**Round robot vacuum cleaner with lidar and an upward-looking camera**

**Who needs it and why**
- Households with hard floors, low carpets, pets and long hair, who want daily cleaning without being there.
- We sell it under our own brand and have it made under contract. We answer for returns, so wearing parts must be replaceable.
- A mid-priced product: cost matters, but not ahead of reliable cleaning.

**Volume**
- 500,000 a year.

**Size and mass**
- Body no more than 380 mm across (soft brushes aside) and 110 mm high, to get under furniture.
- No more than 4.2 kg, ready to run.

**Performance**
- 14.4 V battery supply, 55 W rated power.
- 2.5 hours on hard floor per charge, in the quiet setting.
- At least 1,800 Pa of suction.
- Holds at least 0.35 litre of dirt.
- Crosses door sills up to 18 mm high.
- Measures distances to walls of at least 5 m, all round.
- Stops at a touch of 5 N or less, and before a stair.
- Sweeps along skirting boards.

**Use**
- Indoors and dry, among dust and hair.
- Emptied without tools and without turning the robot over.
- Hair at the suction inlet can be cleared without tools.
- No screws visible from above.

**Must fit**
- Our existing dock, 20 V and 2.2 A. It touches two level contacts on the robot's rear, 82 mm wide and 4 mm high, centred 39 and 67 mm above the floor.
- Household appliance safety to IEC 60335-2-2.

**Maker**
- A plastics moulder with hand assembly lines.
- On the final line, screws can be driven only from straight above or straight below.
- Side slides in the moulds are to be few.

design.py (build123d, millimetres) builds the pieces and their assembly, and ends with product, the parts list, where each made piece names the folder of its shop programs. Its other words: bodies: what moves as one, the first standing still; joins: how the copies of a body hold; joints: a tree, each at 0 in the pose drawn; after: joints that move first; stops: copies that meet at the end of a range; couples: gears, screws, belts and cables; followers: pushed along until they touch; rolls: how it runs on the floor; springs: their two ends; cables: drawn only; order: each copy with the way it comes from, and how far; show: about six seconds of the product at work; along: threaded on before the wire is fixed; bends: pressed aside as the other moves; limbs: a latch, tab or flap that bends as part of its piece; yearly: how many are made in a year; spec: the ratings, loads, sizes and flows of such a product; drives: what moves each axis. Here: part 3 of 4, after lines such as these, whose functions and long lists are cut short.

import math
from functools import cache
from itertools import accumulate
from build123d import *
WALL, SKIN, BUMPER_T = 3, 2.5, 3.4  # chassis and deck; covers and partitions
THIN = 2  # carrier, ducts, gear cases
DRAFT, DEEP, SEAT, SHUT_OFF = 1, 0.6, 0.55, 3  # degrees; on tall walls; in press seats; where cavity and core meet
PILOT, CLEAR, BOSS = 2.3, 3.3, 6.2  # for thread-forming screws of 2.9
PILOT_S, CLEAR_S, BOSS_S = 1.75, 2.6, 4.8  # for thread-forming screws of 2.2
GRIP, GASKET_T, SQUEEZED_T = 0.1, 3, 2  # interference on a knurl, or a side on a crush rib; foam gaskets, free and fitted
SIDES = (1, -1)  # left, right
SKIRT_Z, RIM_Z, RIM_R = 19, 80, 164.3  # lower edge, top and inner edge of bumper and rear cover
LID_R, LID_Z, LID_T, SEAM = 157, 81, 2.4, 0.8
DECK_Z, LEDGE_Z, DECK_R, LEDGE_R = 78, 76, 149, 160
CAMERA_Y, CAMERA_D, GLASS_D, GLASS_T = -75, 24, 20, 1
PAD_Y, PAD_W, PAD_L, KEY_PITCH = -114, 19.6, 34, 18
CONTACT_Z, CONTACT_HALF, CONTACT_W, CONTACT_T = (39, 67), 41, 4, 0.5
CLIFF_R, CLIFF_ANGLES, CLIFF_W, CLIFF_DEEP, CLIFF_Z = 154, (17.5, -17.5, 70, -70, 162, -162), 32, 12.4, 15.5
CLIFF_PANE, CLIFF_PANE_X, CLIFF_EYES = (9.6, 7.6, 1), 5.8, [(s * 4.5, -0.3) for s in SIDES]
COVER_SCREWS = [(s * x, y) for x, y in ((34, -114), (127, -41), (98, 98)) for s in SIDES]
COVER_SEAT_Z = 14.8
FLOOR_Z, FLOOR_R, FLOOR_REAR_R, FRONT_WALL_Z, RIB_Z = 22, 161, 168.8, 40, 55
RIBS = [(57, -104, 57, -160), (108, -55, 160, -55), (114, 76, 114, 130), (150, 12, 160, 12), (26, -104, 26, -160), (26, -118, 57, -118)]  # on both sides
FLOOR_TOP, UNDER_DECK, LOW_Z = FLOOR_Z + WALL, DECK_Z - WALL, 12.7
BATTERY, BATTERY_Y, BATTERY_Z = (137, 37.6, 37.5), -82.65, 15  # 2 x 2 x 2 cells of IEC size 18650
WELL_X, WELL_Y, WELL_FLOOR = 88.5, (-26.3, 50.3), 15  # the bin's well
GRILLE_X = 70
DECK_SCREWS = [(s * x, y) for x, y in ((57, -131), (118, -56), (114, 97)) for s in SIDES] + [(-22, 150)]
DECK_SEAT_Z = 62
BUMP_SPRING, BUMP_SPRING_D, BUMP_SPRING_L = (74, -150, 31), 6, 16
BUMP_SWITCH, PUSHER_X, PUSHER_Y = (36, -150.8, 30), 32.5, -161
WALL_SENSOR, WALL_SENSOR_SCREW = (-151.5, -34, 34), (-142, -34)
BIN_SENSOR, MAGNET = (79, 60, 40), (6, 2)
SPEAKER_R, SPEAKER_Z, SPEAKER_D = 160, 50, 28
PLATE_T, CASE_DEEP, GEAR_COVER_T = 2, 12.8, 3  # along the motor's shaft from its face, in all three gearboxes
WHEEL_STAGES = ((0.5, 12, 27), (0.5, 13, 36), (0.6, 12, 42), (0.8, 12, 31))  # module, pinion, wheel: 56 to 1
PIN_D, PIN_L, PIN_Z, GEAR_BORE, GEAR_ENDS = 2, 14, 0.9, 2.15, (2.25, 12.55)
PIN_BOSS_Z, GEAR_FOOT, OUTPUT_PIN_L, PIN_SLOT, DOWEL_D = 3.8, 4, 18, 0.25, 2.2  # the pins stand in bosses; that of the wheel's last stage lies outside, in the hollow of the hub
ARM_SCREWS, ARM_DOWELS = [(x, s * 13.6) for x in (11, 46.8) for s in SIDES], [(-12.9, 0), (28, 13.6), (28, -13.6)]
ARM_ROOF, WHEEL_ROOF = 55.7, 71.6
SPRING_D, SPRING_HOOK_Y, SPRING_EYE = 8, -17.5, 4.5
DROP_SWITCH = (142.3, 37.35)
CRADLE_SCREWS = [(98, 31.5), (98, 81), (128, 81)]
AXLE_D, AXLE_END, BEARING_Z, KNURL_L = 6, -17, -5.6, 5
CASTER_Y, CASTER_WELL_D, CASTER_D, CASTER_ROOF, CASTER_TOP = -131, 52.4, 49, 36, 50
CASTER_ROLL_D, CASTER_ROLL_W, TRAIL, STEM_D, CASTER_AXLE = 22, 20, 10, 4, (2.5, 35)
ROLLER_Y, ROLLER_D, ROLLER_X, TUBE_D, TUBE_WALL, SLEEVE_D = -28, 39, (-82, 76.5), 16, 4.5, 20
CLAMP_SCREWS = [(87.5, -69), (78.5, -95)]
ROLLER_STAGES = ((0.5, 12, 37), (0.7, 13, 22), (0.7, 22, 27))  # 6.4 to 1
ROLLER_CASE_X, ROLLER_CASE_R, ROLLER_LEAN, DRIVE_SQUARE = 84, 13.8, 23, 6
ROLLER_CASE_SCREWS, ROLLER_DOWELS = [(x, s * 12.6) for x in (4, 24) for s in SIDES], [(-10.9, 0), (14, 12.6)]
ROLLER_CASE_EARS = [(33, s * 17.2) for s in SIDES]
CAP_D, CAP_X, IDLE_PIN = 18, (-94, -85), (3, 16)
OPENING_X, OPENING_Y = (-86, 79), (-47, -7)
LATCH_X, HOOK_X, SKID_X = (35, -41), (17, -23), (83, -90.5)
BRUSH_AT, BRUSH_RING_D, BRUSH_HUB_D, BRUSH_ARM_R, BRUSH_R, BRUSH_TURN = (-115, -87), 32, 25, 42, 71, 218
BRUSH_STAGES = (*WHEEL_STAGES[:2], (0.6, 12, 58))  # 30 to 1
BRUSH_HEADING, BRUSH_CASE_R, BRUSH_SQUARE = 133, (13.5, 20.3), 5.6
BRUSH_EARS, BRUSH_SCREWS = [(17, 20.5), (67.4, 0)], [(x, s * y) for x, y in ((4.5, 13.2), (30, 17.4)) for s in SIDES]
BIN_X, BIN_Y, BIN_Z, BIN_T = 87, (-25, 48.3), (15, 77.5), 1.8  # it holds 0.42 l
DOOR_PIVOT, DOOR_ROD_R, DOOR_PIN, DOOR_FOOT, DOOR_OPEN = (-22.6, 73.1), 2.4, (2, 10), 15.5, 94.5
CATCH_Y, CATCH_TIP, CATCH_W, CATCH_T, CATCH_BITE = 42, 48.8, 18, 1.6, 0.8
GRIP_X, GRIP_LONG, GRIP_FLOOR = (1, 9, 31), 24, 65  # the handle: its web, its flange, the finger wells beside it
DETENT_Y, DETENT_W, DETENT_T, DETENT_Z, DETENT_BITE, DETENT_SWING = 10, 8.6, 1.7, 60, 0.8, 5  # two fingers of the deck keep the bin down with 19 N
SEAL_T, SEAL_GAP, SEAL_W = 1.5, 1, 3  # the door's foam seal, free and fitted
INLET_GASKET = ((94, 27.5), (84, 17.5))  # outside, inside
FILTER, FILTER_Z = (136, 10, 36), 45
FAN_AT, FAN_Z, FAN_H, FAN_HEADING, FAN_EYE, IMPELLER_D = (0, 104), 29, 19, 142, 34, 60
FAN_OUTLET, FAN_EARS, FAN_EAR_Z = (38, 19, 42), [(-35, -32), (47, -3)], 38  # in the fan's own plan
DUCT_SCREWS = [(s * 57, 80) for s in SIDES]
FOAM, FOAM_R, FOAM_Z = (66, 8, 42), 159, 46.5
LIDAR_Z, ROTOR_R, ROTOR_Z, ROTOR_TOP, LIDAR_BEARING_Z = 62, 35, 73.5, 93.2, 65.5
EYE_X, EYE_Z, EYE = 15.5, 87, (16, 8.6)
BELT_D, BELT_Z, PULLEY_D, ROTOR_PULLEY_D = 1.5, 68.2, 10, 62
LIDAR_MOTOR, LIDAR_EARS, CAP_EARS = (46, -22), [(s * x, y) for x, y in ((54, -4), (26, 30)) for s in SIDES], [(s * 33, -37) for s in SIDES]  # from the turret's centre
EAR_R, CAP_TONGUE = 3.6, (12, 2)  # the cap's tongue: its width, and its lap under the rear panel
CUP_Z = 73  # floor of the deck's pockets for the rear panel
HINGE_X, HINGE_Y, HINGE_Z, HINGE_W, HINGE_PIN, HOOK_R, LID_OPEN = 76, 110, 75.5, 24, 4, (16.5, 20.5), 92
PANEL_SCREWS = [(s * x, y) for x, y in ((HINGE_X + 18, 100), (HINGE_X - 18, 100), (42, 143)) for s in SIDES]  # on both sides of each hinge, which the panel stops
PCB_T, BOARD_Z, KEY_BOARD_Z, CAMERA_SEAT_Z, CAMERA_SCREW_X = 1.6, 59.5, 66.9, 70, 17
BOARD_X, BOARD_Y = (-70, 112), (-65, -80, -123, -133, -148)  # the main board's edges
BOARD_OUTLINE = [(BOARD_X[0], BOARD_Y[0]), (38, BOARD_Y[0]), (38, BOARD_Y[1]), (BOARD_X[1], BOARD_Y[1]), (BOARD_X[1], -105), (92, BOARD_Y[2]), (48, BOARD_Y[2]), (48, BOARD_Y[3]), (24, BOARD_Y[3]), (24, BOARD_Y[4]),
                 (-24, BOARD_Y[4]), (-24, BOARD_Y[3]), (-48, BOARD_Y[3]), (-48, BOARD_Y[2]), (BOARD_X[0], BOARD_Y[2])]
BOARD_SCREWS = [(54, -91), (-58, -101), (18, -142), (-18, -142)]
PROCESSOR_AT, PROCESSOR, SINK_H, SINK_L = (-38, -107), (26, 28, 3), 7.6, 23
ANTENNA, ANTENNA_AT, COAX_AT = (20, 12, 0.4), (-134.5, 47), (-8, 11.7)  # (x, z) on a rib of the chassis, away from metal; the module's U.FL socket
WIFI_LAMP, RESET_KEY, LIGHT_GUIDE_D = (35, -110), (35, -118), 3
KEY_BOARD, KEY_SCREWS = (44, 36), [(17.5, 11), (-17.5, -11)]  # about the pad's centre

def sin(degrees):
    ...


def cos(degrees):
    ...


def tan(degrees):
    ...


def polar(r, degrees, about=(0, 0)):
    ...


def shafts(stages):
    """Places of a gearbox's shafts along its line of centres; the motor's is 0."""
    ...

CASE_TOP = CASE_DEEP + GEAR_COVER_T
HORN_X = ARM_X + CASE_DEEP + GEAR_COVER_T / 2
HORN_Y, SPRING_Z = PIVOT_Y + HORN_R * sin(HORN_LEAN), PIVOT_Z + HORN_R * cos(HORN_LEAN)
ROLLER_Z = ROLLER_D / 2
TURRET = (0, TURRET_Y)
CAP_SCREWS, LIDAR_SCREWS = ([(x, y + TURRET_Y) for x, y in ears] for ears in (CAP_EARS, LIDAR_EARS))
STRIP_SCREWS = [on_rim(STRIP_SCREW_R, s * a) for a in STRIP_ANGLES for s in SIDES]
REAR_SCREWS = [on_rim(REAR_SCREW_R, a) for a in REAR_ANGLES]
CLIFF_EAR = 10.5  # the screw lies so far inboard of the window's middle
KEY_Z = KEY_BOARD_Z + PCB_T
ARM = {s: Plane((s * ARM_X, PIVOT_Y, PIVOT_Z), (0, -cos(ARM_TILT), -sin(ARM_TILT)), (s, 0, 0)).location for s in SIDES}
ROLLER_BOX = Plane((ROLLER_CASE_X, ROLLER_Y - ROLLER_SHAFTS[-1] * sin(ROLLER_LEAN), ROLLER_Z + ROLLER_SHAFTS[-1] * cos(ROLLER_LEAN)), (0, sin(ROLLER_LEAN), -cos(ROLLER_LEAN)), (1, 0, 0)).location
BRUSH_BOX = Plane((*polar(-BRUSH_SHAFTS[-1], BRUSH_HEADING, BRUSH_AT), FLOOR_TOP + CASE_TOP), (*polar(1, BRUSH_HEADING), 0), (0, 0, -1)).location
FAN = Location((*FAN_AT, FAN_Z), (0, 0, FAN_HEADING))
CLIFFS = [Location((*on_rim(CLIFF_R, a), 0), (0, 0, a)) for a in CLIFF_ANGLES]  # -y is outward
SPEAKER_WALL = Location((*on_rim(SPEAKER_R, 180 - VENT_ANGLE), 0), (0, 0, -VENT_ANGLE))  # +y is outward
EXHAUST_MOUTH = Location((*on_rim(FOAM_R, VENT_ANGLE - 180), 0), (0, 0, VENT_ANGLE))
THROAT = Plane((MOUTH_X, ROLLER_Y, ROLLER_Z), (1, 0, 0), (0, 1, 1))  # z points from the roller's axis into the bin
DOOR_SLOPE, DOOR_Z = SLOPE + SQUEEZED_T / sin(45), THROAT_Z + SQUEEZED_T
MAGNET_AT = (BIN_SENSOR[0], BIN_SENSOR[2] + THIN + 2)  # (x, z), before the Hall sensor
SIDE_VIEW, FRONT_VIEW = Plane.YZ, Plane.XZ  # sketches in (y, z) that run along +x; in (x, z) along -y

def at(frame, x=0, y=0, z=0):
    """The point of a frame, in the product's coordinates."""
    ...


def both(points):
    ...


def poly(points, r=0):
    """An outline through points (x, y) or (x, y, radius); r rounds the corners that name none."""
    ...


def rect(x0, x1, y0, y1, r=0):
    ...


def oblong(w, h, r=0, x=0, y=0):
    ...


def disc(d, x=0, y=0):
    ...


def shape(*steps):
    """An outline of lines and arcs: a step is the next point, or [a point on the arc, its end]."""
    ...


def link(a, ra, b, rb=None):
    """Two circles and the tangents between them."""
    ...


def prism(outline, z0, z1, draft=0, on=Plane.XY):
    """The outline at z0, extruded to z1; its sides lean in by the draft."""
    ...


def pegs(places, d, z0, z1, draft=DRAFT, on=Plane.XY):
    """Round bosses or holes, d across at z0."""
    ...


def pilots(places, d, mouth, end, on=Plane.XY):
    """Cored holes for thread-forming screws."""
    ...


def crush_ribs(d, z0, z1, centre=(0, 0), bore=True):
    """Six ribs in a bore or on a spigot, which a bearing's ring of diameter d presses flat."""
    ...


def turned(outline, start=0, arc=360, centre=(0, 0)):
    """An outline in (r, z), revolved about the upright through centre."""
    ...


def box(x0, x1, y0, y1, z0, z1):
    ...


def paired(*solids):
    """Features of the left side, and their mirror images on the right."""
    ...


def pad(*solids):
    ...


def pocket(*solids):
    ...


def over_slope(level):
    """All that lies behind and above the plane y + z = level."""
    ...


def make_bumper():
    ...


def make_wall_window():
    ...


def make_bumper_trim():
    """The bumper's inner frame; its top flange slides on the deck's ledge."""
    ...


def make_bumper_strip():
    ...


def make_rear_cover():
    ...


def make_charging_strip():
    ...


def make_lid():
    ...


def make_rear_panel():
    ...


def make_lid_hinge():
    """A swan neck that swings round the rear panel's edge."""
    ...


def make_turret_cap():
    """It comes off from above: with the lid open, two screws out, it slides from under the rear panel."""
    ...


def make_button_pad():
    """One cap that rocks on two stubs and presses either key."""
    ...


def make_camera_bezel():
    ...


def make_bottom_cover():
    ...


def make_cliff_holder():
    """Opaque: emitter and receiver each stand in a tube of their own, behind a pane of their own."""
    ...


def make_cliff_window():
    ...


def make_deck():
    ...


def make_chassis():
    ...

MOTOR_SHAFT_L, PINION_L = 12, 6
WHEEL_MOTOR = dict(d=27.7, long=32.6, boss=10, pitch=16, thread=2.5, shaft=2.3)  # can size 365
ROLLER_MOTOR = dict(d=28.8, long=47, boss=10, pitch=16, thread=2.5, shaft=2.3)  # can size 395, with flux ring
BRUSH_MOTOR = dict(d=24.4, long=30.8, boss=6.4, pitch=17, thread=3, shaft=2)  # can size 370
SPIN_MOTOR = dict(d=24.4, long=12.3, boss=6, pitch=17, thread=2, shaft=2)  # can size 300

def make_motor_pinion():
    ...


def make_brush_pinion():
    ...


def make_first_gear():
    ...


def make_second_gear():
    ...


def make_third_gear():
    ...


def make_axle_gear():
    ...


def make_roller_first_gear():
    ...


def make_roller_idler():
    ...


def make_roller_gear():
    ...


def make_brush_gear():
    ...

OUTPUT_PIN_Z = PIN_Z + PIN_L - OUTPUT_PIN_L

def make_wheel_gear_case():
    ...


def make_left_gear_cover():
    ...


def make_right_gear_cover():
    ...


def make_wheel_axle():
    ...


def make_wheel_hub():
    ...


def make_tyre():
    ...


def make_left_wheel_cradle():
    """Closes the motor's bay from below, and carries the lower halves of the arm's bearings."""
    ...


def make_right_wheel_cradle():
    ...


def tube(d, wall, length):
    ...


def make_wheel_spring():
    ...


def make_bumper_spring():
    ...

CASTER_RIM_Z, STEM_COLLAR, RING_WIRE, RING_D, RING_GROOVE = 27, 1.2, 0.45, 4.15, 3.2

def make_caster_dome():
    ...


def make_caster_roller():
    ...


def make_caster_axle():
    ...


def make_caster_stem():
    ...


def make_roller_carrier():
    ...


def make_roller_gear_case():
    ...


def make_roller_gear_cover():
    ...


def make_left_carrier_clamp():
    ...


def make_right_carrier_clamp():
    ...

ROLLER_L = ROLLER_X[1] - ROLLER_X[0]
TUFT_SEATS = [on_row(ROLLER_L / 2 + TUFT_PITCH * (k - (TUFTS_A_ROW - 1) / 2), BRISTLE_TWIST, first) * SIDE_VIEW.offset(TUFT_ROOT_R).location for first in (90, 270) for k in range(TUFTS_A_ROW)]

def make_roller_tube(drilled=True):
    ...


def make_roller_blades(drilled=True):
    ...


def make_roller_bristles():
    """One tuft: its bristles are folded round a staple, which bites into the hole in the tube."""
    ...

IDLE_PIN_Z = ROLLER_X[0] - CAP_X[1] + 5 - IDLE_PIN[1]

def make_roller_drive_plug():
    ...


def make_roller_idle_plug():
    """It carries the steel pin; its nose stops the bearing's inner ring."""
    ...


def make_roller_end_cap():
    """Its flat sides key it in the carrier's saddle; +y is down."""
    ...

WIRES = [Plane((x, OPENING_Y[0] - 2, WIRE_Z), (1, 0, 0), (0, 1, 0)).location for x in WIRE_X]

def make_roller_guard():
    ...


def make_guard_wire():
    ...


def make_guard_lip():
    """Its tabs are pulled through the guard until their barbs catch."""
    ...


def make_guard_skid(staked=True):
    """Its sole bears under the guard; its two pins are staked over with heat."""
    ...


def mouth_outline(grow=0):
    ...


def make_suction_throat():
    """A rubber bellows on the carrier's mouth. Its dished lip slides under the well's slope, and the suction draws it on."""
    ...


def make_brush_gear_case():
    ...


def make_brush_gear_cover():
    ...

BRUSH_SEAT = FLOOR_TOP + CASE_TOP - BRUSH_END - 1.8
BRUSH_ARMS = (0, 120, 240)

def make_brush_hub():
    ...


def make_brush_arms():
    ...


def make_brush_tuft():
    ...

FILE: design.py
# ---- Bin and air path
def bin_outline(inset=0):
    return rect(inset - BIN_X, BIN_X - inset, BIN_Z[0] + inset, BIN_Z[1] - inset, 2.5 - inset)


def door_line(depth):
    """All behind the door's outer face, moved in by depth."""
    return box(-120, 120, BIN_Y[0] + depth, 99, 0, 99) & over_slope(DOOR_SLOPE + depth / sin(45))


def bin_mouth():
    """All behind the door and its seal, and the ears round its pivot."""
    (y, z), r = DOOR_PIVOT, DOOR_ROD_R
    return (door_line(BIN_T) & door_line(BIN_T + SEAL_GAP).moved(Pos(0, -SEAL_GAP, SEAL_GAP))) + prism(shape((y - r, 99), (y - r, z), [polar(r, 225, DOOR_PIVOT), (y, z - r)], (0, z - r), (0, 99)), -120, 120, on=SIDE_VIEW)


RIDGE_X = BIN_X + 0.7


def make_bin():
    (front, back), (floor, top), (w, deep, h) = BIN_Y, BIN_Z, FILTER
    along = lambda outline, y0, y1, draft: prism(outline, -y0, -y1, draft, FRONT_VIEW)
    channel, bite = CATCH_W / 2 + 1, DOOR_FOOT + CATCH_T - CATCH_BITE
    (web, flange, well), under = GRIP_X, top - 2.4
    finger_well = poly([(web, GRIP_FLOOR, 1.5), (well, GRIP_FLOOR, 3), (well, top + 5), (flange, top + 5), (flange, under), (web, under, 1.5)])
    ridge = poly([(BIN_X - 1, DETENT_Z - 4.9), (RIDGE_X, DETENT_Z - 1.9), (RIDGE_X, DETENT_Z - 1.2), (BIN_X - 1, DETENT_Z + RIDGE_X - BIN_X - 0.2)])
    with BuildPart() as tub:
        pad(along(bin_outline(), front, back, 0.5))
        pocket(along(bin_outline(BIN_T), front, back - BIN_T, 0.5))
        pad(along(oblong(w + 3.6, h + 3.6, 2.5, 0, FILTER_Z), back - 1, back - deep - 1.4, DRAFT), paired(along(ridge, front, DETENT_Y + DETENT_W, 0)),  # the filter's seat; ridges for the deck's fingers
            along(rect(-well - BIN_T, well + BIN_T, GRIP_FLOOR - BIN_T, top - 1, 0.5), back - 1, back - GRIP_LONG - BIN_T, 0.5),  # round the finger wells
            along(disc(MAGNET[0] + 3.4, *MAGNET_AT), back - 1, back - MAGNET[1] - 1.5, DRAFT), paired(along(rect(59, 61, floor, floor + 1.5), 27, back - 1, 0.5)),  # the magnet's seat; feet
            along(rect(-channel - BIN_T, channel + BIN_T, floor + 1, floor + 4.5 + BIN_T), back - 1, 20, DEEP))  # a channel under the floor, for the door's catch
        pocket(along(oblong(w + 0.3, h + 0.3, 1, 0, FILTER_Z), back, back - deep, DEEP), along(oblong(w - 5, h - 5, 1, 0, FILTER_Z), back, back - deep - 2, 0), paired(along(finger_well, back, back - GRIP_LONG, DEEP)),
               along(disc(MAGNET[0] + 0.1, *MAGNET_AT), back, back - MAGNET[1], 0), along(rect(-channel, channel, 10, floor + 4.5), back, 20, DEEP), prism(disc(DOOR_PIN[0] + 0.2, *DOOR_PIVOT), -99, 99, on=SIDE_VIEW))
        ribs = both([(x, FILTER_Z + s * z) for x, z in ((w / 2 + 0.6 - GRIP, h / 4), (w / 4, h / 2 + 0.6 - GRIP)) for s in SIDES])
        pad(paired(along(rect(2, 4, bite - 0.2, floor + 5.5), 20, CATCH_Y, 0.5)), pegs(ribs, 1.2, deep - back, 2 - back, 0, FRONT_VIEW))  # the catch holds behind these; crush ribs grip the filter
        add(bin_mouth(), mode=Mode.INTERSECT)
    return tub.part


DOOR_INNER = BIN_X - BIN_T - 0.3
DOOR_PIN_X = BIN_X - 0.1 - DOOR_PIN[1]


def make_bin_door():
    """Its lip runs close under the bin's roof; the loop of its catch is pressed down to open."""
    (y, z), r, wide = DOOR_PIVOT, DOOR_ROD_R, BIN_X - 0.5
    half = [(wide, DOOR_FOOT), (wide, z - r - 0.5), (DOOR_INNER, z - r - 0.5), (DOOR_INNER, z)]
    knuckle = lambda end, down: shape((y - r, z), [polar(r, 90, DOOR_PIVOT), polar(r, end, DOOR_PIVOT)], (y - r + BIN_T, z - down), (y - r, z - down))
    loop = box(-CATCH_W / 2, CATCH_W / 2, 20, CATCH_TIP, DOOR_FOOT, DOOR_FOOT + CATCH_T) - box(-4.5, 4.5, 20, CATCH_Y + 0.2, 0, 30)
    with BuildPart() as door:
        pad((door_line(0) - door_line(BIN_T)) & prism(poly([*half, *((-x, z) for x, z in half[::-1])]), 40, -40, on=FRONT_VIEW), loop & door_line(BIN_T / 2),
            prism(knuckle(55, 0.6), -DOOR_INNER, DOOR_INNER, on=SIDE_VIEW), paired(prism(knuckle(-40, 4.5), DOOR_PIN_X - 1.5, DOOR_INNER, on=SIDE_VIEW)))
        pocket(prism(mouth_outline(0.5), DOOR_Z - 1, DOOR_Z + 3, -DRAFT, THROAT), paired(prism(disc(DOOR_PIN[0], y, z), DOOR_PIN_X, BIN_X, on=SIDE_VIEW)))
    return door.part


ON_DOOR = Plane((0, BIN_Y[0] + BIN_T, DOOR_SLOPE + BIN_T / sin(45) - BIN_Y[0] - BIN_T), (1, 0, 0), (0, 1, 1))  # the door's inner face, y down its slope from the knee

def door_seal_outline():
    """Along both sides and the foot of the door, with a notch for the catch."""
    foot, out, notch = (ON_DOOR.origin.Z - DOOR_FOOT) / sin(45) - 0.1, BIN_X - 0.5, CATCH_W / 2 + 0.3
    half = [(notch, foot - 3.8), (notch, foot), (out, foot), (out, 0), (out - SEAL_W, 0), (out - SEAL_W, foot - 4.5), (notch + 4, foot - 4.5), (notch + 4, foot - 8.5)]
    return [*half, *((-x, y) for x, y in half[::-1])]


def make_door_seal():
    with BuildPart() as seal:
        add(prism(poly(door_seal_outline(), 0.5), 0, SEAL_T))
    return seal.part


def make_door_pin():
    """The ridges of its middle third bite into the door; its plain outer end runs in the bin."""
    d, length = DOOR_PIN
    with BuildPart() as pin:
        add(dowel(d, length))
        pad(pegs([polar(d / 2 - 0.15, a) for a in (0, 120, 240)], 0.38, length / 3, 2 * length / 3, 0))
    return pin.part


def foam_frame(outside, inside):
    with BuildPart() as gasket:
        with BuildSketch():
            RectangleRounded(*outside, 3)
            RectangleRounded(*inside, 2, mode=Mode.SUBTRACT)
        extrude(amount=GASKET_T)
    return gasket.part


def make_inlet_gasket():
    return foam_frame(*INLET_GASKET)


def make_filter_gasket():
    """It laps the joint between the filter's frame and the bin."""
    w, _, h = FILTER
    return foam_frame((w + 3, h + 3), (w - 6, h - 6))


def make_filter_frame():
    w, deep, h = FILTER
    with BuildPart() as frame:
        pad(prism(oblong(w, h, 1), 0, deep))
        pocket(prism(oblong(w - 6, h - 6), 0, deep))
    return frame.part


def make_filter_paper():
    w, deep, h = FILTER
    folds, width = 26, w - 6
    zigzag = [(width * (k / 2 / folds - 0.5), 0.6 + (deep - 3) * (k % 2)) for k in range(2 * folds + 1)]
    with BuildPart() as paper:
        add(prism(poly([*zigzag, *((x, z + 1) for x, z in zigzag[::-1])]), 3 - h / 2, h / 2 - 3, on=FRONT_VIEW))
    return paper.part


DUCT_TOP, DUCT_BACK = 61, 60.2


def grille_windows():
    """Upright slots, over whose bars the filter's gasket slides down."""
    return [prism(oblong(6, 27, 2.5, 8 * (c - 7.5), FILTER_Z), -45, -54, 0, FRONT_VIEW) for c in range(16)]


def make_inlet_duct():
    """The well's grille, the shaft behind it, and the lid of the passage under the fan."""
    front, plate = WELL_Y[1] - 0.5, FLOOR_TOP + THIN
    with BuildPart() as duct:
        pad(prism(poly([(-GRILLE_X, 53), (GRILLE_X, 53), (GRILLE_X, 62), (60, 95), (38, 103), (20, 128), (-20, 128), (-38, 103), (-60, 95), (-GRILLE_X, 62)], 3), FLOOR_TOP, plate),
            prism(rect(-GRILLE_X, GRILLE_X, front, DUCT_BACK), FLOOR_TOP, DUCT_TOP, DEEP), prism(rect(-GRILLE_X, GRILLE_X, front, front + 2.7), FLOOR_TOP, UNDER_DECK, DEEP))
        pocket(box(-80, 80, 40, front + 0.55, 0, 80))
        pocket(prism(rect(-66, 66, front + 2.4, DUCT_BACK - THIN), FLOOR_TOP, DUCT_TOP - THIN, DEEP), pegs([FAN_AT], FAN_EYE, 20, 30, 0), pegs(DUCT_SCREWS, CLEAR, 20, 30, 0), grille_windows())
    return duct.part


def make_fan_gasket():
    return tube(FAN_EYE + 11, 5, GASKET_T)


def funnel(grow):
    """From the fan's outlet to the foam, in the fan's frame."""
    x, y0, y1 = FAN_OUTLET
    mouth = FAN.inverse() * EXHAUST_MOUTH
    corners = lambda x, y0, y1, z0, z1: [(x, y0 - grow, z0 - grow), (x, y1 + grow, z0 - grow), (x, y1 + grow, z1 + grow), (x, y0 - grow, z1 + grow)]
    last = [at(mouth, u * (29 + grow), 0, z) for u, z in ((1, FAN_Z - 0.8 - grow), (-1, FAN_Z - 0.8 - grow), (-1, 64 + grow), (1, 64 + grow))]
    rows = [corners(x - 4.4, y0 + 0.25, y1 - 0.25, 0.25, FAN_H - 0.25), corners(x + 1, y0 + 0.1, y1 - 0.1, 0.1, FAN_H - 0.1), corners(x + 30, y0 - 9, y1 + 8, -0.4, FAN_H + 3), last]
    return Solid.make_loft([Wire.make_polygon(row) for row in rows], ruled=True)


def make_exhaust_duct():
    with BuildPart() as duct:
        pad(funnel(1.6), prism(oblong(FOAM[0], FOAM[2], 2, 0, FOAM_Z), 0, 1.6, on=FAN.inverse() * EXHAUST_MOUTH * FRONT_VIEW.location))
        pocket(funnel(0))
    return duct.part


def make_exhaust_foam():
    with BuildPart() as foam:
        with BuildSketch():
            RectangleRounded(FOAM[0], FOAM[2], 3)
        extrude(amount=FOAM[1])
    return foam.part


def scroll(inset):
    x, y0, y1 = FAN_OUTLET
    return [prism(part, inset, FAN_H - inset) for part in (disc(77 - 2 * inset, -2.5, 3.5), rect(-2.5, x + inset, y0 + inset, y1 - inset - 0.05))]


def make_fan_housing():
    with BuildPart() as housing:
        pad(scroll(0), prism(disc(48), FAN_H, FAN_H + 4, 10), [prism(link((x, y), 4.5, (0.7 * x, 0.7 * y), 6), FAN_EAR_Z - FAN_Z, FAN_EAR_Z - FAN_Z + 3) for x, y in FAN_EARS])
        pocket(scroll(1.6), prism(disc(FAN_EYE), 0, 2), pegs(FAN_EARS, CLEAR, 0, FAN_H, 0), prism(disc(3.1), 0, FAN_H + 4), prism(disc(27), FAN_H - 2, FAN_H + 2))
    return housing.part


def make_fan_impeller():
    r = IMPELLER_D / 2
    vane = shape(polar(17, 0), [polar(23, 14), polar(r, 36)], polar(r, 39), [polar(23, 17.5), polar(17, 4)])
    with BuildPart() as impeller:
        pad(prism(disc(IMPELLER_D), FAN_H - 4, FAN_H - 2.6), prism(disc(IMPELLER_D), 2.4, 3.4) - prism(disc(FAN_EYE), 0, 4), prism(disc(26), FAN_H - 3, FAN_H + 1.4), prism(disc(3), FAN_H - 8, FAN_H + 4),
            [prism(vane, 3, FAN_H - 3, on=Location((0, 0, 0), (0, 0, a))) for a in range(0, 360, 40)])
    return impeller.part


def make_fan_driver():
    with BuildPart() as driver:
        pad(prism(disc(43), FAN_H + 4, FAN_H + 5.2), prism(poly([polar(21, a) for a in (60, 180, 300)], 4), FAN_H + 5.2, FAN_H + 6.2), prism(disc(7), FAN_H + 6, FAN_H + 8),
            prism(oblong(6, 12, 0, 14, 0), FAN_H + 5.2, FAN_H + 9.5))
    return driver.part


MOTOR_HEADING = math.degrees(math.atan2(LIDAR_MOTOR[1], LIDAR_MOTOR[0]))
LIDAR_MOTOR_SCREWS = [polar(SPIN_MOTOR["pitch"] / 2, MOTOR_HEADING + s * 90, LIDAR_MOTOR) for s in SIDES]
ROTOR_SCREWS, HEAD_SCREWS = both([(19, 16)]), both([(25, 0)])
ROTOR_FACE = ROTOR_Z + THIN


def make_lidar_base():
    top, ears = LIDAR_Z + THIN, LIDAR_EARS
    with BuildPart() as base:
        pad([prism(part, LIDAR_Z, top) for part in (disc(68), link((0, 0), 22, LIDAR_MOTOR, 13.5), *(link((0, 0), 3.9, ear, EAR_R) for ear in ears))],
            prism(disc(28.4), top, LIDAR_BEARING_Z, DRAFT), prism(disc(24.98), LIDAR_BEARING_Z, LIDAR_BEARING_Z + 6.8, SEAT), crush_ribs(25, LIDAR_BEARING_Z, LIDAR_BEARING_Z + 6, bore=False))  # spigot for a 6805 bearing
        pocket(prism(disc(20.6), LIDAR_BEARING_Z + 7, top, DRAFT), prism(disc(8), LIDAR_Z, top), pegs(ears, CLEAR, LIDAR_Z, top, 0), pegs([LIDAR_MOTOR], SPIN_MOTOR["boss"] + 0.1, LIDAR_Z, top, 0),
               pegs(LIDAR_MOTOR_SCREWS, 2.3, LIDAR_Z, top, 0))
    return base.part


def belt_groove(d):
    """(r, z) of a vee in which the belt's middle lies on diameter d."""
    root = d / 2 - BELT_D / 2 / sin(45)
    return [(root + 1.5, BELT_Z - 1.5), (root, BELT_Z), (root + 1.5, BELT_Z + 1.5)]


def make_lidar_rotor():
    groove, foot, seat = belt_groove(ROTOR_PULLEY_D), BELT_Z - 2.3, LIDAR_BEARING_Z + 7
    r = groove[0][0]
    with BuildPart() as rotor:
        pad(turned(poly([(3, ROTOR_Z), (17.1, ROTOR_Z), (17.2, seat), (18.51, seat), (18.58, LIDAR_BEARING_Z), (20.6, LIDAR_BEARING_Z), (20.8, ROTOR_Z), (r - 3, ROTOR_Z), (r - 2.8, foot),
                         (r, foot), *groove, (r + 0.1, ROTOR_Z), (ROTOR_R, ROTOR_Z), (ROTOR_R, ROTOR_FACE), (3, ROTOR_FACE)])),
            pegs(HEAD_SCREWS, BOSS_S, ROTOR_Z, ROTOR_Z - 4), crush_ribs(37, LIDAR_BEARING_Z + 0.8, seat))
        pocket(pilots(HEAD_SCREWS, PILOT_S, ROTOR_FACE, ROTOR_Z - 4), pegs(ROTOR_SCREWS, CLEAR_S, ROTOR_Z, ROTOR_FACE, 0))
    return rotor.part


def eye_outlines():
    return [oblong(*EYE, EYE[1] / 2 - 0.1, s * EYE_X, EYE_Z) for s in SIDES]


def make_lidar_hood():
    with BuildPart() as hood:
        pad(prism(disc(2 * ROTOR_R), ROTOR_FACE, ROTOR_TOP, DRAFT))
        pocket(prism(disc(2 * ROTOR_R - 3.2), ROTOR_FACE, ROTOR_TOP - 1.4, DRAFT))
        pad(pegs(ROTOR_SCREWS, BOSS_S + 0.4, ROTOR_TOP - 1, ROTOR_FACE, DEEP))
        pocket(pilots(ROTOR_SCREWS, PILOT_S, ROTOR_FACE, ROTOR_TOP - 1.6), [prism(eye, 10, 40, -DRAFT, FRONT_VIEW) for eye in eye_outlines()])
    return hood.part


def make_lidar_pulley():
    groove = belt_groove(PULLEY_D)
    r, bore = groove[0][0], (SPIN_MOTOR["shaft"] - GRIP) / 2
    with BuildPart() as pulley:
        pad(turned(poly([(bore, BELT_Z - 2.2), (r, BELT_Z - 2.2), *groove, (r, BELT_Z + 2.2), (bore, BELT_Z + 2.2)])))
    return pulley.part


def make_lidar_belt():
    r1, r2, c = ROTOR_PULLEY_D / 2, PULLEY_D / 2, math.hypot(*LIDAR_MOTOR)
    a = math.asin((r1 - r2) / c)
    top1, top2 = (r1 * math.sin(a), r1 * math.cos(a)), (c + r2 * math.sin(a), r2 * math.cos(a))
    with BuildPart() as belt:
        with BuildLine() as middle:
            Line(top1, top2)
            ThreePointArc(top2, (c + r2, 0), (top2[0], -top2[1]))
            Line((top2[0], -top2[1]), (top1[0], -top1[1]))
            ThreePointArc((top1[0], -top1[1]), (-r1, 0), top1)
        with BuildSketch(Plane(origin=(*top1, 0), z_dir=(math.cos(a), -math.sin(a), 0))):
            Circle(BELT_D / 2)
        sweep(path=middle.wire())
    return belt.part


def make_ranging_head():
    """Laser on one side, lens and line sensor on the other, their board, and the turning coil below."""
    with BuildPart() as head:
        pad(prism(poly([(-29, 5), (-29, -5), (-20, -17), (20, -17), (29, -5), (29, 5), (13, 10), (10, 26), (-10, 26), (-13, 10)], 1), ROTOR_FACE, ROTOR_FACE + 1.6),
            prism(rect(-21, 21, -14, -3, 1), ROTOR_FACE + 1, ROTOR_TOP - 2), prism(oblong(10, 10, 0, 0, 15), ROTOR_FACE + 1, ROTOR_FACE + 3),
            pegs([(EYE_X, EYE_Z)], 6.5, 10, 25, 0, FRONT_VIEW), pegs([(-EYE_X, EYE_Z)], 8, 10, 24, 0, FRONT_VIEW), prism(disc(5.6), ROTOR_FACE + 1, LIDAR_BEARING_Z + 2.5))
        pocket(pegs(HEAD_SCREWS, CLEAR_S, ROTOR_FACE, ROTOR_FACE + 2, 0))
    return head.part


def make_lidar_coil():
    with BuildPart() as coil:
        pad(prism(disc(20), LIDAR_Z + THIN, LIDAR_BEARING_Z + 6), prism(disc(7.6), LIDAR_Z - 1, LIDAR_Z + THIN), prism(oblong(5, 5.6, 0, -0.2), LIDAR_Z - 3.2, LIDAR_Z - 1))  # with its socket
        pocket(prism(disc(7), LIDAR_BEARING_Z + 1, LIDAR_BEARING_Z + 6))
    return coil.part


# ---- Boards
def make_main_board():
    with BuildPart() as board:
        add(prism(poly(BOARD_OUTLINE, 2), 0, PCB_T))
        pocket(pegs(BOARD_SCREWS, 2.7, 0, PCB_T, 0))
    return board.part


def make_heat_sink():
    """Sawn from an extrusion; the fins run along z."""
    wide = PROCESSOR[0]
    with BuildPart() as sink:
        with BuildSketch():
            Rectangle(wide, SINK_H, align=(Align.CENTER, Align.MIN))
            with Locations((0, 2.6)), GridLocations(wide / 6 - 0.3, 0, 6, 1):
                Rectangle(2.2, SINK_H, align=(Align.CENTER, Align.MIN), mode=Mode.SUBTRACT)
        extrude(amount=SINK_L)
    return sink.part


def make_light_guide():
    with BuildPart() as guide:
        pad(prism(disc(LIGHT_GUIDE_D + 1), 0, 1), prism(disc(LIGHT_GUIDE_D), 1, 3), prism(disc(LIGHT_GUIDE_D), 3, 15, DEEP))
    return guide.part


def make_key_board():
    with BuildPart() as board:
        add(prism(oblong(*KEY_BOARD, 2), 0, PCB_T))
        pocket(pegs(KEY_SCREWS, 2.7, 0, PCB_T, 0))
    return board.part


# ---- Bought parts, to their catalogue sizes
def motor_can(d, long, boss, pitch, thread, shaft):
    with BuildPart() as can:
        pad(prism(disc(d), 0, 2.5 - long), prism(disc(d - 1), 2.5 - long, -long), prism(disc(boss), 0, 1.6), prism(disc(6), -long, -long - 1),
            [prism(oblong(0.4, 2.4, 0, s * d / 3), -long, -long - 2.5) for s in SIDES])
        pocket(prism(disc(shaft + 0.04), 2, -long - 1), pegs([(0, s * pitch / 2) for s in SIDES], thread, 0, -3.8, 0))
    return can.part


def motor_shaft(motor, front=MOTOR_SHAFT_L, rear=0.8):
    with BuildPart() as shaft:
        add(prism(disc(motor["shaft"]), -motor["long"] - rear, front))
        chamfer(shaft.edges().group_by(Axis.Z)[-1], 0.2)
    return shaft.part


def make_wheel_motor():
    """With the Hall sensor's board on its terminals."""
    tail = -WHEEL_MOTOR["long"]
    with BuildPart() as motor:
        add(motor_can(**WHEEL_MOTOR))
        pad(prism(disc(26), tail - 1, tail - 2.2) - prism(disc(4), tail, tail - 3), prism(oblong(4, 1.6, 0, 0, 8), tail - 2, tail - 5))
    return motor.part


def make_wheel_motor_shaft():
    """With the encoder's eight-pole magnet on its tail."""
    tail = -WHEEL_MOTOR["long"]
    with BuildPart() as shaft:
        add(motor_shaft(WHEEL_MOTOR, rear=4.8))
        pad(prism(disc(12), tail - 2.7, tail - 4.9))
    return shaft.part


def make_lidar_motor():
    """With a socket on its terminals."""
    tail = -SPIN_MOTOR["long"]
    with BuildPart() as motor:
        add(motor_can(**SPIN_MOTOR))
        pad(prism(oblong(20, 8, 1), tail - 1, tail - 2) - prism(disc(4), tail, tail - 3), prism(oblong(5, 5.8, 0, -5.5), tail - 2, tail - 6))
    return motor.part


def bearing_ring(bore, od, width, inner):
    step = (od - bore) * 0.16
    return tube(bore + 2 * step, step, width) if inner else tube(od, (od - bore) / 2 - step - 0.02, width)


def pan_screw(d, length, pointed=True):
    """A pan head screw with a cross recess; thread-forming if pointed."""
    head, high = (1.9 * d, 0.83 * d) if pointed else {2: (4, 1.6), 2.5: (5, 2.1), 3: (5.6, 2.4)}[d]
    tip = [(0, -length), (0.1 * d, -length), (d / 2, 0.8 * d - length)] if pointed else [(0, -length), (0.38 * d, -length), (d / 2, 0.12 * d - length)]
    with BuildPart() as screw:
        pad(turned(shape(*tip, (d / 2, 0), (head / 2, 0), (head / 2, 0.45 * high), [(0.44 * head, 0.8 * high), (0.31 * head, high)], (0, high))))
        pocket(cross_recess(d, high))
    return screw.part


def cross_recess(d, top):
    return [prism(poly([(-0.5 * d, top + 0.01), (-0.15 * d, top - 0.55 * d), (0.15 * d, top - 0.55 * d), (0.5 * d, top + 0.01)]), -0.1 * d, 0.1 * d, on=view) for view in (SIDE_VIEW, FRONT_VIEW)]


def make_strip_screw():
    with BuildPart() as screw:
        pad(turned(poly([(0, -6.5), (0.3, -6.5), (1, -5.5), (1, -1), (2, 0), (0, 0)])))
        pocket(cross_recess(2.2, 0))
    return screw.part


def dowel(d, length, bevel=None):
    with BuildPart() as pin:
        Cylinder(d / 2, length, align=(Align.CENTER, Align.CENTER, Align.MIN))
        chamfer(pin.edges().filter_by(GeomType.CIRCLE), bevel or d / 10)
    return pin.part


def make_clip():
    with BuildPart() as clip:
        add(turned(disc(RING_WIRE, RING_D / 2), 25, 310))
    return clip.part


SWITCH_HINGE, SWITCH_T, LEVER_LIFT, LEVER_SWING = (-5.4, 5.3), 5.8, 12.5, 10.5


def make_switch_case():
    with BuildPart() as case:
        pad(prism(rect(-6.4, 6.4, -1.5, 5, 0.4), 0, SWITCH_T), [prism(oblong(0.5, 3.6, 0, x, -3.2), 2.3, 3.5) for x in (-5.08, 0, 5.08)])
        pocket(pegs(both([(3.25, 0)]), 2, 0, SWITCH_T, 0), pegs([SWITCH_HINGE], 1.3, 1.2, SWITCH_T - 1.2, 0))
    return case.part


def make_switch_lever():
    with BuildPart() as lever:
        pad([prism(part, 1.3, SWITCH_T - 1.3, on=Location((*SWITCH_HINGE, 0), (0, 0, LEVER_LIFT))) for part in (disc(1.2), rect(0, 10.8, -0.15, 0.15))])
    return lever.part


def make_processor():
    wide, long, high = PROCESSOR
    with BuildPart() as module:
        pad(prism(oblong(wide, long), 0, 1), prism(oblong(wide - 2, SINK_L - 1, 0.5, 0, (SINK_L - long + 1) / 2), 1, high), pegs([COAX_AT], 2.6, 1, high, 0))
    return module.part


def make_antenna():
    wide, high, thick = ANTENNA
    with BuildPart() as antenna:
        pad(prism(oblong(wide, high, 1), 0, thick))
    return antenna.part


def make_key_body():
    with BuildPart() as body:
        pad(prism(oblong(6, 6), 0, 3.5), [prism(oblong(9, 0.7, 0, 0, s * 2.25), 0, 0.3) for s in SIDES])
        pocket(prism(disc(3.7), 2.2, 3.5))
    return body.part


def make_key_button():
    with BuildPart() as button:
        add(prism(disc(3.5), 2.7, 5))
        chamfer(button.faces().sort_by(Axis.Z)[-1].edges(), 0.15)
    return button.part


def make_speaker():
    r = SPEAKER_D / 2
    with BuildPart() as speaker:
        add(turned(poly([(0, -5), (6.75, -5), (6.75, -3.1), (11.4, -3.1), (11.8, -1.1), (r, -1.1), (r, 0), (r - 2, 0), (r - 2, -0.5), (5, -1.8), (0, -1)])))
    return speaker.part


def make_battery():
    long, wide, high = BATTERY
    with BuildPart() as pack:
        add(prism(oblong(wide, high, 8, 0, high / 2), -long / 2, long / 2, on=SIDE_VIEW))
        fillet(pack.faces().filter_by(Axis.X).edges(), 1.5)
    return pack.part


LENS_Z = LID_Z - 4.1


def make_camera():
    top = CAMERA_SEAT_Z - THIN
    with BuildPart() as camera:
        pad(prism(oblong(2 * CAMERA_SCREW_X + 8, 18, 2), top - 1.2, top), prism(oblong(13, 13, 1), top, top + 4), prism(disc(12), top + 4, LENS_Z))
        pocket(pegs(both([(CAMERA_SCREW_X, 0)]), CLEAR_S, top - 2, top, 0), prism(disc(7), LENS_Z, LENS_Z - 0.5, 30))
    return camera.part


def make_camera_seal():
    return tube(14, 3, 2)


def make_camera_glass():
    with BuildPart() as glass:
        Cylinder(GLASS_D / 2, GLASS_T, align=(Align.CENTER, Align.CENTER, Align.MIN))
        chamfer(glass.edges().group_by(Axis.Z)[-1], 0.2)
    return glass.part


def make_cliff_sensor():
    with BuildPart() as sensor:
        pad(prism(oblong(21, 7, 1, 0, -0.3), FLOOR_Z - 2.6, FLOOR_Z - 1.6), pegs(CLIFF_EYES, 3.2, FLOOR_Z - 2.6, CLIFF_Z + 1.5, 0), prism(oblong(5, 3), FLOOR_Z - 1.6, FLOOR_Z - 0.15))
    return sensor.part


def make_wall_sensor():
    ear = WALL_SENSOR_SCREW[0] - WALL_SENSOR[0]
    with BuildPart() as sensor:
        pad(prism(oblong(9, 20, 1.5), 0, 12), prism(link((0, 0), 4, (ear, 0), 3.6), 0, THIN), pegs([(s * 5, 6) for s in SIDES], 5, 0, -5.5, 0, SIDE_VIEW))
        pocket(pegs([(ear, 0)], CLEAR, 0, THIN, 0))
    return sensor.part


def make_bin_sensor():
    with BuildPart() as sensor:
        pad(prism(rect(-6, 6, -6.6, 4, 1), 0, THIN), prism(rect(-2, 2, -6.4, -4.8), THIN, THIN + 4))
        pocket(prism(disc(CLEAR), 0, THIN))
    return sensor.part


# ---- Where the copies stand
UP, DOWN, LEFT, RIGHT, AHEAD, BEHIND = [0, 0, 1], [0, 0, -1], [1, 0, 0], [-1, 0, 0], [0, -1, 0], [0, 1, 0]
HERE, ON_TURRET, ON_CAMERA, ON_CASTER = Location(), Location((*TURRET, 0)), Location((0, CAMERA_Y, 0)), Location((0, CASTER_Y, 0))
ON_BRUSH = Location((*BRUSH_AT, 0), (0, 0, BRUSH_TURN))
ON_SPIN_MOTOR = ON_TURRET * Location((*LIDAR_MOTOR, LIDAR_Z), (0, 0, MOTOR_HEADING))


def pointing(point, way):
    """A place whose z axis points that way."""
    return Plane(point, (0, 1, 0) if way[0] else (1, 0, 0), way).location


def shaft_places(frame, stages, output_turn=0):
    """A gearbox's shafts from the motor's on, each turned so that its teeth lie in the gaps of the next."""
    turns = [output_turn]
    for _, small, large in stages[::-1]:
        turns.insert(0, (180 + 180 / large - turns[0]) * large / small % 360)
    return [frame * Location((x, 0, 0), (0, 0, turn)) for x, turn in zip(shafts(stages), turns)]


WHEEL_TRAINS = [shaft_places(ARM[s], WHEEL_STAGES) for s in SIDES]
BRUSH_TRAIN, ROLLER_TRAIN = shaft_places(BRUSH_BOX, BRUSH_STAGES, BRUSH_HEADING - BRUSH_TURN), shaft_places(ROLLER_BOX, ROLLER_STAGES)
AXLES = [train[-1] for train in WHEEL_TRAINS]
ON_ROLLER = ROLLER_TRAIN[-1] * Pos(Z=ROLLER_X[0] - ROLLER_CASE_X)
ON_IDLE_PLUG, ON_END_CAP = (pointing((x, ROLLER_Y, ROLLER_Z), RIGHT) for x in (ROLLER_X[0], CAP_X[1]))
PINIONS = [train[0] * Pos(Z=MOTOR_SHAFT_L - PINION_L) for train in WHEEL_TRAINS] + [ROLLER_TRAIN[0] * Pos(Z=2.5)]
GEAR_PINS = [place * Pos(Z=PIN_Z) for train in (*WHEEL_TRAINS, BRUSH_TRAIN, ROLLER_TRAIN) for place in train[1:3]]
SWITCHES = [Location(BUMP_SWITCH, (0, 0, 180)), Location((-BUMP_SWITCH[0], BUMP_SWITCH[1], BUMP_SWITCH[2] + SWITCH_T), (180, 0, 0)),  # bumper, left and right
            Location((*DROP_SWITCH, ARM_ROOF + WALL)), Location((-DROP_SWITCH[0], DROP_SWITCH[1], ARM_ROOF + WALL + SWITCH_T), (0, 180, 0))]  # dropped wheel, left and right
KEYS = [Location((0, PAD_Y + s * KEY_PITCH / 2, KEY_Z)) for s in SIDES]
ON_FILTER = pointing((0, BIN_Y[1] - FILTER[1], FILTER_Z), BEHIND)
ON_SPEAKER = SPEAKER_WALL * pointing((0, 3.05, SPEAKER_Z), (0, cos(DEEP), sin(DEEP)))
ON_ANTENNA = pointing((ANTENNA_AT[0], RIBS[1][1] - 1.2 + (ANTENNA_AT[1] - FLOOR_Z - 1) * tan(DEEP), ANTENNA_AT[1]), (0, -cos(DEEP), sin(DEEP)))
CONTACTS = [Location((0, (CONTACT_Z[0] - z) * tan(DEEP), z)) for z in CONTACT_Z]

# The main board's sockets: x and y of the mouth, the way it faces, its series.
PLUGS = {
    "lidar": (-64, BOARD_Y[0], BEHIND, "GH"), "fan": (-52.5, BOARD_Y[0], BEHIND, "XH"), "lidar motor": (-42.2, BOARD_Y[0], BEHIND, "GH"), "right wheel": (-30, BOARD_Y[0], BEHIND, "PH"),
    "camera": (-8, BOARD_Y[0], BEHIND, "FFC"), "roller motor": (9, BOARD_Y[0], BEHIND, "PH"), "left wheel": (67, BOARD_Y[1], BEHIND, "PH"),
    "dock": (80.5, BOARD_Y[1], BEHIND, "XH"), "speaker": (89.5, BOARD_Y[1], BEHIND, "GH"), "bin sensor": (98, BOARD_Y[1], BEHIND, "GH"),
    "left drop switch": (BOARD_X[1], -89, LEFT, "GH"), "left side cliff": (BOARD_X[1], -98.5, LEFT, "GH"),
    "left rear cliff": (52, BOARD_Y[1], BEHIND, "GH"), "right rear cliff": (43.5, BOARD_Y[1], BEHIND, "GH"),
    "right drop switch": (BOARD_X[0], -77, RIGHT, "GH"), "wall sensor": (BOARD_X[0], -85.5, RIGHT, "GH"), "right side cliff": (BOARD_X[0], -95, RIGHT, "GH"), "brush motor": (BOARD_X[0], -104, RIGHT, "GH"),
    "left bumper switch": (30.5, BOARD_Y[3], AHEAD, "GH"), "right bumper switch": (-30.5, BOARD_Y[3], AHEAD, "GH"),
    "left front cliff": (41, BOARD_Y[3], AHEAD, "GH"), "right front cliff": (-41, BOARD_Y[3], AHEAD, "GH"), "keys": (7, BOARD_Y[4], AHEAD, "GH")}
WIRE_HEIGHT, KEY_PLUG_X, LANE_X = {"GH": 2.1, "PH": 2.6, "XH": 2.6, "FFC": 0.9}, 15.5, 137.6


def heads(points, z, way=UP, frame=HERE):
    """Screws whose heads bear at the height z and look that way."""
    return [frame * pointing((x, y, z), way) for x, y, *_ in points]


def motor_screws(frame, motor):
    """They come with a patch of locking compound."""
    return heads([(0, s * motor["pitch"] / 2) for s in SIDES], PLATE_T, frame=frame)


SCREWS = {
    "Module screw": {
        "left cradle": heads(CRADLE_SCREWS, FLOOR_Z - SKIN, DOWN), "right cradle": heads([(-x, y) for x, y in CRADLE_SCREWS], FLOOR_Z - SKIN, DOWN),
        "clamps": heads(both(CLAMP_SCREWS), FLOOR_Z - THIN, DOWN), "rear cover": heads(REAR_SCREWS, FLOOR_Z - 2.3, DOWN), "deck": heads(DECK_SCREWS, DECK_SEAT_Z, DOWN),
        "bottom cover": heads(COVER_SCREWS, COVER_SEAT_Z, DOWN), "duct": heads(DUCT_SCREWS, FLOOR_TOP + THIN), "fan": heads(FAN_EARS, FAN_EAR_Z - FAN_Z + 3, frame=FAN),
        "brush drive": heads(BRUSH_EARS, 0, DOWN, BRUSH_BOX), "sensors": heads([WALL_SENSOR_SCREW], WALL_SENSOR[2] + THIN) + heads([BIN_SENSOR], BIN_SENSOR[2] + THIN),
        "lidar": heads(LIDAR_SCREWS, LIDAR_Z + THIN), "side brush": heads([BRUSH_AT], BRUSH_SEAT, DOWN)},
    "Long screw": {
        "left gears": heads(ARM_SCREWS, CASE_TOP, frame=ARM[1]), "right gears": heads(ARM_SCREWS, CASE_TOP, frame=ARM[-1]), "brush gears": heads(BRUSH_SCREWS, CASE_TOP, frame=BRUSH_BOX),
        "roller gears": heads(ROLLER_CASE_SCREWS, CASE_TOP, frame=ROLLER_BOX), "roller drive": heads(ROLLER_CASE_EARS, 3, frame=ROLLER_BOX),
        "camera": heads(both([(CAMERA_SCREW_X, CAMERA_Y)]), CAMERA_SEAT_Z - THIN - 1.2, DOWN)},
    "Short screw": {
        "panel": heads(PANEL_SCREWS, CUP_Z - 1.8, DOWN), "key board": heads(KEY_SCREWS, KEY_BOARD_Z, DOWN, Pos(Y=PAD_Y)),
        "cliff holders": [place for c in CLIFFS for place in heads([(0, CLIFF_EAR)], FLOOR_Z - THIN, DOWN, c)],
        "hood": heads(ROTOR_SCREWS, ROTOR_Z, DOWN, ON_TURRET), "ranging head": heads(HEAD_SCREWS, ROTOR_FACE + 1.6, frame=ON_TURRET), "main board": heads(BOARD_SCREWS, BOARD_Z + PCB_T)},
    "Motor screw": {"left motor": motor_screws(ARM[1], WHEEL_MOTOR), "right motor": motor_screws(ARM[-1], WHEEL_MOTOR), "roller motor": motor_screws(ROLLER_BOX, ROLLER_MOTOR)},
    "Brush motor screw": {"brush motor": motor_screws(BRUSH_BOX, BRUSH_MOTOR)},
    "Lidar motor screw": {"lidar motor": motor_screws(ON_SPIN_MOTOR, SPIN_MOTOR)},
    "Strip screw": {"strip": heads(STRIP_SCREWS, SKIRT_Z, DOWN), "cap": heads(CAP_SCREWS, DECK_Z)}}


def screw_places(kind):
    return [place for places in SCREWS[kind].values() for place in places]


def copies(shape, places):
    return [place * shape for place in places]


if __name__ == "__main__":
    assembly = Compound(children=[
        HERE * make_chassis(),  # Chassis-1
        HERE * make_deck(),  # Deck-1
        HERE * make_rear_cover(),  # Rear cover-1
        *copies(make_charging_strip(), CONTACTS),  # Charging strip
        HERE * make_bottom_cover(),  # Bottom cover-1
        HERE * make_bumper(),  # Bumper-1
        HERE * make_wall_window(),  # Wall sensor window-1
        HERE * make_bumper_trim(),  # Bumper trim-1
        HERE * make_bumper_strip(),  # Bumper strip-1
        *copies(make_bumper_spring(), [pointing(p, BEHIND) for p in both([BUMP_SPRING])]),  # Bumper spring
        HERE * make_lid(),  # Lid-1
        *copies(make_lid_hinge(), [pointing(p, LEFT) for p in both([(HINGE_X, HINGE_Y, HINGE_Z)])]),  # Lid hinge
        HERE * make_rear_panel(),  # Rear panel-1
        ON_TURRET * make_turret_cap(),  # Turret cap-1
        Location((0, PAD_Y, 0)) * make_button_pad(),  # Button pad-1
        ON_CAMERA * make_camera_bezel(),  # Camera bezel-1
        Location((0, CAMERA_Y, LID_Z - 0.2 - GLASS_T)) * make_camera_glass(),  # Camera window-1
        Location((0, CAMERA_Y, LENS_Z)) * make_camera_seal(),  # Camera seal-1
        ON_CAMERA * make_camera(),  # Camera-1
        *copies(make_cliff_holder(), CLIFFS),  # Cliff holder

        *copies(make_cliff_window(), [c * Pos(s * CLIFF_PANE_X, CLIFF_EYES[0][1], CLIFF_Z) for c in CLIFFS for s in SIDES]),  # Cliff window
        *copies(make_cliff_sensor(), CLIFFS),  # Cliff sensor
        *copies(make_wheel_gear_case(), ARM.values()),  # Wheel gear case
        ARM[1] * make_left_gear_cover(),  # Left gear cover-1
        ARM[-1] * make_right_gear_cover(),  # Right gear cover-1
        *copies(make_wheel_motor(), ARM.values()),  # Wheel motor
        *copies(make_wheel_motor_shaft(), ARM.values()),  # Wheel motor shaft
        *copies(make_motor_pinion(), PINIONS),  # Motor pinion
        *copies(dowel(PIN_D, PIN_L), GEAR_PINS),  # Gear pin
        *copies(dowel(PIN_D, OUTPUT_PIN_L), [train[3] * Pos(Z=OUTPUT_PIN_Z) for train in WHEEL_TRAINS]),  # Output pin
        *copies(make_first_gear(), [train[1] for train in (*WHEEL_TRAINS, BRUSH_TRAIN)]),  # First gear
        *copies(make_second_gear(), [train[2] for train in (*WHEEL_TRAINS, BRUSH_TRAIN)]),  # Second gear
        *copies(make_third_gear(), [train[3] for train in WHEEL_TRAINS]),  # Third gear
        *copies(make_axle_gear(), AXLES),  # Axle gear
        *copies(make_wheel_axle(), AXLES),  # Wheel axle
        *copies(bearing_ring(6, 13, 5, True), [axle * Pos(Z=BEARING_Z) for axle in AXLES]),  # Wheel bearing inner
        *copies(bearing_ring(6, 13, 5, False), [axle * Pos(Z=BEARING_Z) for axle in AXLES]),  # Wheel bearing outer
        *copies(make_wheel_hub(), AXLES),  # Wheel hub
        *copies(make_tyre(), AXLES),  # Tyre
        HERE * make_left_wheel_cradle(),  # Left wheel cradle-1
        HERE * make_right_wheel_cradle(),  # Right wheel cradle-1
        *copies(make_wheel_spring(), [pointing(p, BEHIND) for p in both([(HORN_X, SPRING_HOOK_Y + SPRING_EYE, SPRING_Z)])]),  # Wheel spring
        ON_CASTER * make_caster_dome(),  # Caster dome-1
        ON_CASTER * make_caster_stem(),  # Caster stem-1
        Location((0, CASTER_Y, CASTER_TOP + 0.2)) * make_clip(),  # Caster clip-1
        pointing((0, CASTER_Y + TRAIL, CASTER_ROLL_D / 2), LEFT) * make_caster_roller(),  # Caster roller-1
        pointing((-CASTER_AXLE[1] / 2, CASTER_Y + TRAIL, CASTER_ROLL_D / 2), LEFT) * make_caster_axle(),  # Caster axle-1
        HERE * make_roller_carrier(),  # Roller carrier-1
        HERE * make_left_carrier_clamp(),  # Left carrier clamp-1
        HERE * make_right_carrier_clamp(),  # Right carrier clamp-1
        ROLLER_BOX * make_roller_gear_case(),  # Roller gear case-1
        ROLLER_BOX * make_roller_gear_cover(),  # Roller gear cover-1
        ROLLER_BOX * motor_can(**ROLLER_MOTOR),  # Roller motor-1
        ROLLER_BOX * motor_shaft(ROLLER_MOTOR, 9),  # Roller motor shaft-1
        ROLLER_TRAIN[1] * make_roller_first_gear(),  # Roller first gear-1
        ROLLER_TRAIN[2] * make_roller_idler(),  # Roller idler-1
        ROLLER_TRAIN[3] * make_roller_gear(),  # Roller gear-1
        ROLLER_TRAIN[3] * bearing_ring(12, 21, 5, True),  # Roller bearing inner-1
        ROLLER_TRAIN[3] * bearing_ring(12, 21, 5, False),  # Roller bearing outer-1
        ON_ROLLER * make_roller_tube(),  # Roller tube-1
        ON_ROLLER * make_roller_blades(),  # Roller blades-1
        *copies(make_roller_bristles(), [ON_ROLLER * seat for seat in TUFT_SEATS]),  # Roller bristles
        ON_ROLLER * Pos(Z=ROLLER_L) * make_roller_drive_plug(),  # Roller drive plug-1
        ON_IDLE_PLUG * make_roller_idle_plug(),  # Roller idle plug-1
        ON_IDLE_PLUG * Pos(Z=IDLE_PIN_Z) * dowel(*IDLE_PIN),  # Idle pin-1
        ON_END_CAP * bearing_ring(3, 8, 4, True),  # Idle bearing inner-1
        ON_END_CAP * bearing_ring(3, 8, 4, False),  # Idle bearing outer-1
        ON_END_CAP * make_roller_end_cap(),  # Roller end cap-1
        HERE * make_roller_guard(),  # Roller guard-1
        *copies(make_guard_wire(), WIRES),  # Guard wire
        Location((0, OPENING_Y[1], 0)) * make_guard_lip(),  # Guard lip-1
        *copies(make_guard_skid(), [pointing((x, 0, 0), LEFT) for x in SKID_X]),  # Guard skid
        THROAT.location * make_suction_throat(),  # Suction throat-1
        BRUSH_BOX * make_brush_gear_case(),  # Brush gear case-1
        BRUSH_BOX * make_brush_gear_cover(),  # Brush gear cover-1
        BRUSH_BOX * motor_can(**BRUSH_MOTOR),  # Brush motor-1
        BRUSH_BOX * motor_shaft(BRUSH_MOTOR),  # Brush motor shaft-1
        BRUSH_TRAIN[0] * Pos(Z=MOTOR_SHAFT_L - PINION_L) * make_brush_pinion(),  # Brush pinion-1
        BRUSH_TRAIN[3] * make_brush_gear(),  # Brush gear-1
        ON_BRUSH * make_brush_hub(),  # Brush hub-1
        ON_BRUSH * make_brush_arms(),  # Brush arms-1
        *copies(make_brush_tuft(), [ON_BRUSH * Rot(Z=a) for a in BRUSH_ARMS]),  # Brush tuft
        HERE * make_bin(),  # Dust bin-1
        HERE * make_bin_door(),  # Bin door-1
        ON_DOOR.location * make_door_seal(),  # Door seal-1
        *copies(make_door_pin(), [pointing((s * DOOR_PIN_X, *DOOR_PIVOT), (s, 0, 0)) for s in SIDES]),  # Door pin
        THROAT.location * Pos(Z=DOOR_Z - GASKET_T) * make_inlet_gasket(),  # Inlet gasket-1
        pointing((MAGNET_AT[0], BIN_Y[1], MAGNET_AT[1]), AHEAD) * dowel(*MAGNET, 0.15),  # Bin magnet-1
        ON_FILTER * make_filter_frame(),  # Filter frame-1
        ON_FILTER * make_filter_paper(),  # Filter paper-1
        ON_FILTER * Pos(Z=FILTER[1]) * make_filter_gasket(),  # Filter gasket-1
        HERE * make_inlet_duct(),  # Inlet duct-1
        Location((*FAN_AT, FLOOR_TOP + THIN)) * make_fan_gasket(),  # Fan gasket-1
        FAN * make_fan_housing(),  # Fan housing-1
        FAN * make_fan_impeller(),  # Fan impeller-1
        FAN * make_fan_driver(),  # Fan driver-1
        FAN * make_exhaust_duct(),  # Exhaust duct-1
        EXHAUST_MOUTH * pointing((0, 0, FOAM_Z), BEHIND) * make_exhaust_foam(),  # Exhaust foam-1
        ON_TURRET * make_lidar_base(),  # Lidar base-1
        ON_TURRET * make_lidar_coil(),  # Lidar coil-1
        Location((*TURRET, LIDAR_BEARING_Z)) * bearing_ring(25, 37, 7, True),  # Lidar bearing inner-1
        Location((*TURRET, LIDAR_BEARING_Z)) * bearing_ring(25, 37, 7, False),  # Lidar bearing outer-1
        ON_TURRET * make_lidar_rotor(),  # Lidar rotor-1
        ON_TURRET * make_ranging_head(),  # Lidar scanner head-1
        ON_TURRET * make_lidar_hood(),  # Lidar hood-1
        ON_SPIN_MOTOR * make_lidar_motor(),  # Lidar motor-1
        ON_SPIN_MOTOR * motor_shaft(SPIN_MOTOR, 8),  # Lidar motor shaft-1
        ON_SPIN_MOTOR * Pos(Z=-LIDAR_Z) * make_lidar_pulley(),  # Lidar pulley-1
        Location((*TURRET, BELT_Z), (0, 0, MOTOR_HEADING)) * make_lidar_belt(),  # Lidar belt-1
        Location((0, BATTERY_Y, BATTERY_Z)) * make_battery(),  # Battery-1
        Location((0, 0, BOARD_Z)) * make_main_board(),  # Main board-1
        Location((*PROCESSOR_AT, BOARD_Z + PCB_T)) * make_processor(),  # Processor module-1
        pointing((PROCESSOR_AT[0], PROCESSOR_AT[1] - PROCESSOR[1] / 2 + SINK_L, BOARD_Z + PCB_T + PROCESSOR[2]), AHEAD) * make_heat_sink(),  # Heat sink-1
        ON_ANTENNA * make_antenna(),  # Antenna-1
        pointing((*WIFI_LAMP, DECK_Z), DOWN) * make_light_guide(),  # Light guide-1
        Location((0, PAD_Y, KEY_BOARD_Z)) * make_key_board(),  # Key board-1
        *copies(make_key_body(), KEYS),  # Key switch
        *copies(make_key_button(), KEYS),  # Key button
        *copies(make_switch_case(), SWITCHES),  # Microswitch
        *copies(make_switch_lever(), SWITCHES),  # Switch lever
        Location(WALL_SENSOR) * make_wall_sensor(),  # Wall sensor-1
        Location(BIN_SENSOR) * make_bin_sensor(),  # Bin sensor-1
        ON_SPEAKER * make_speaker(),  # Speaker-1
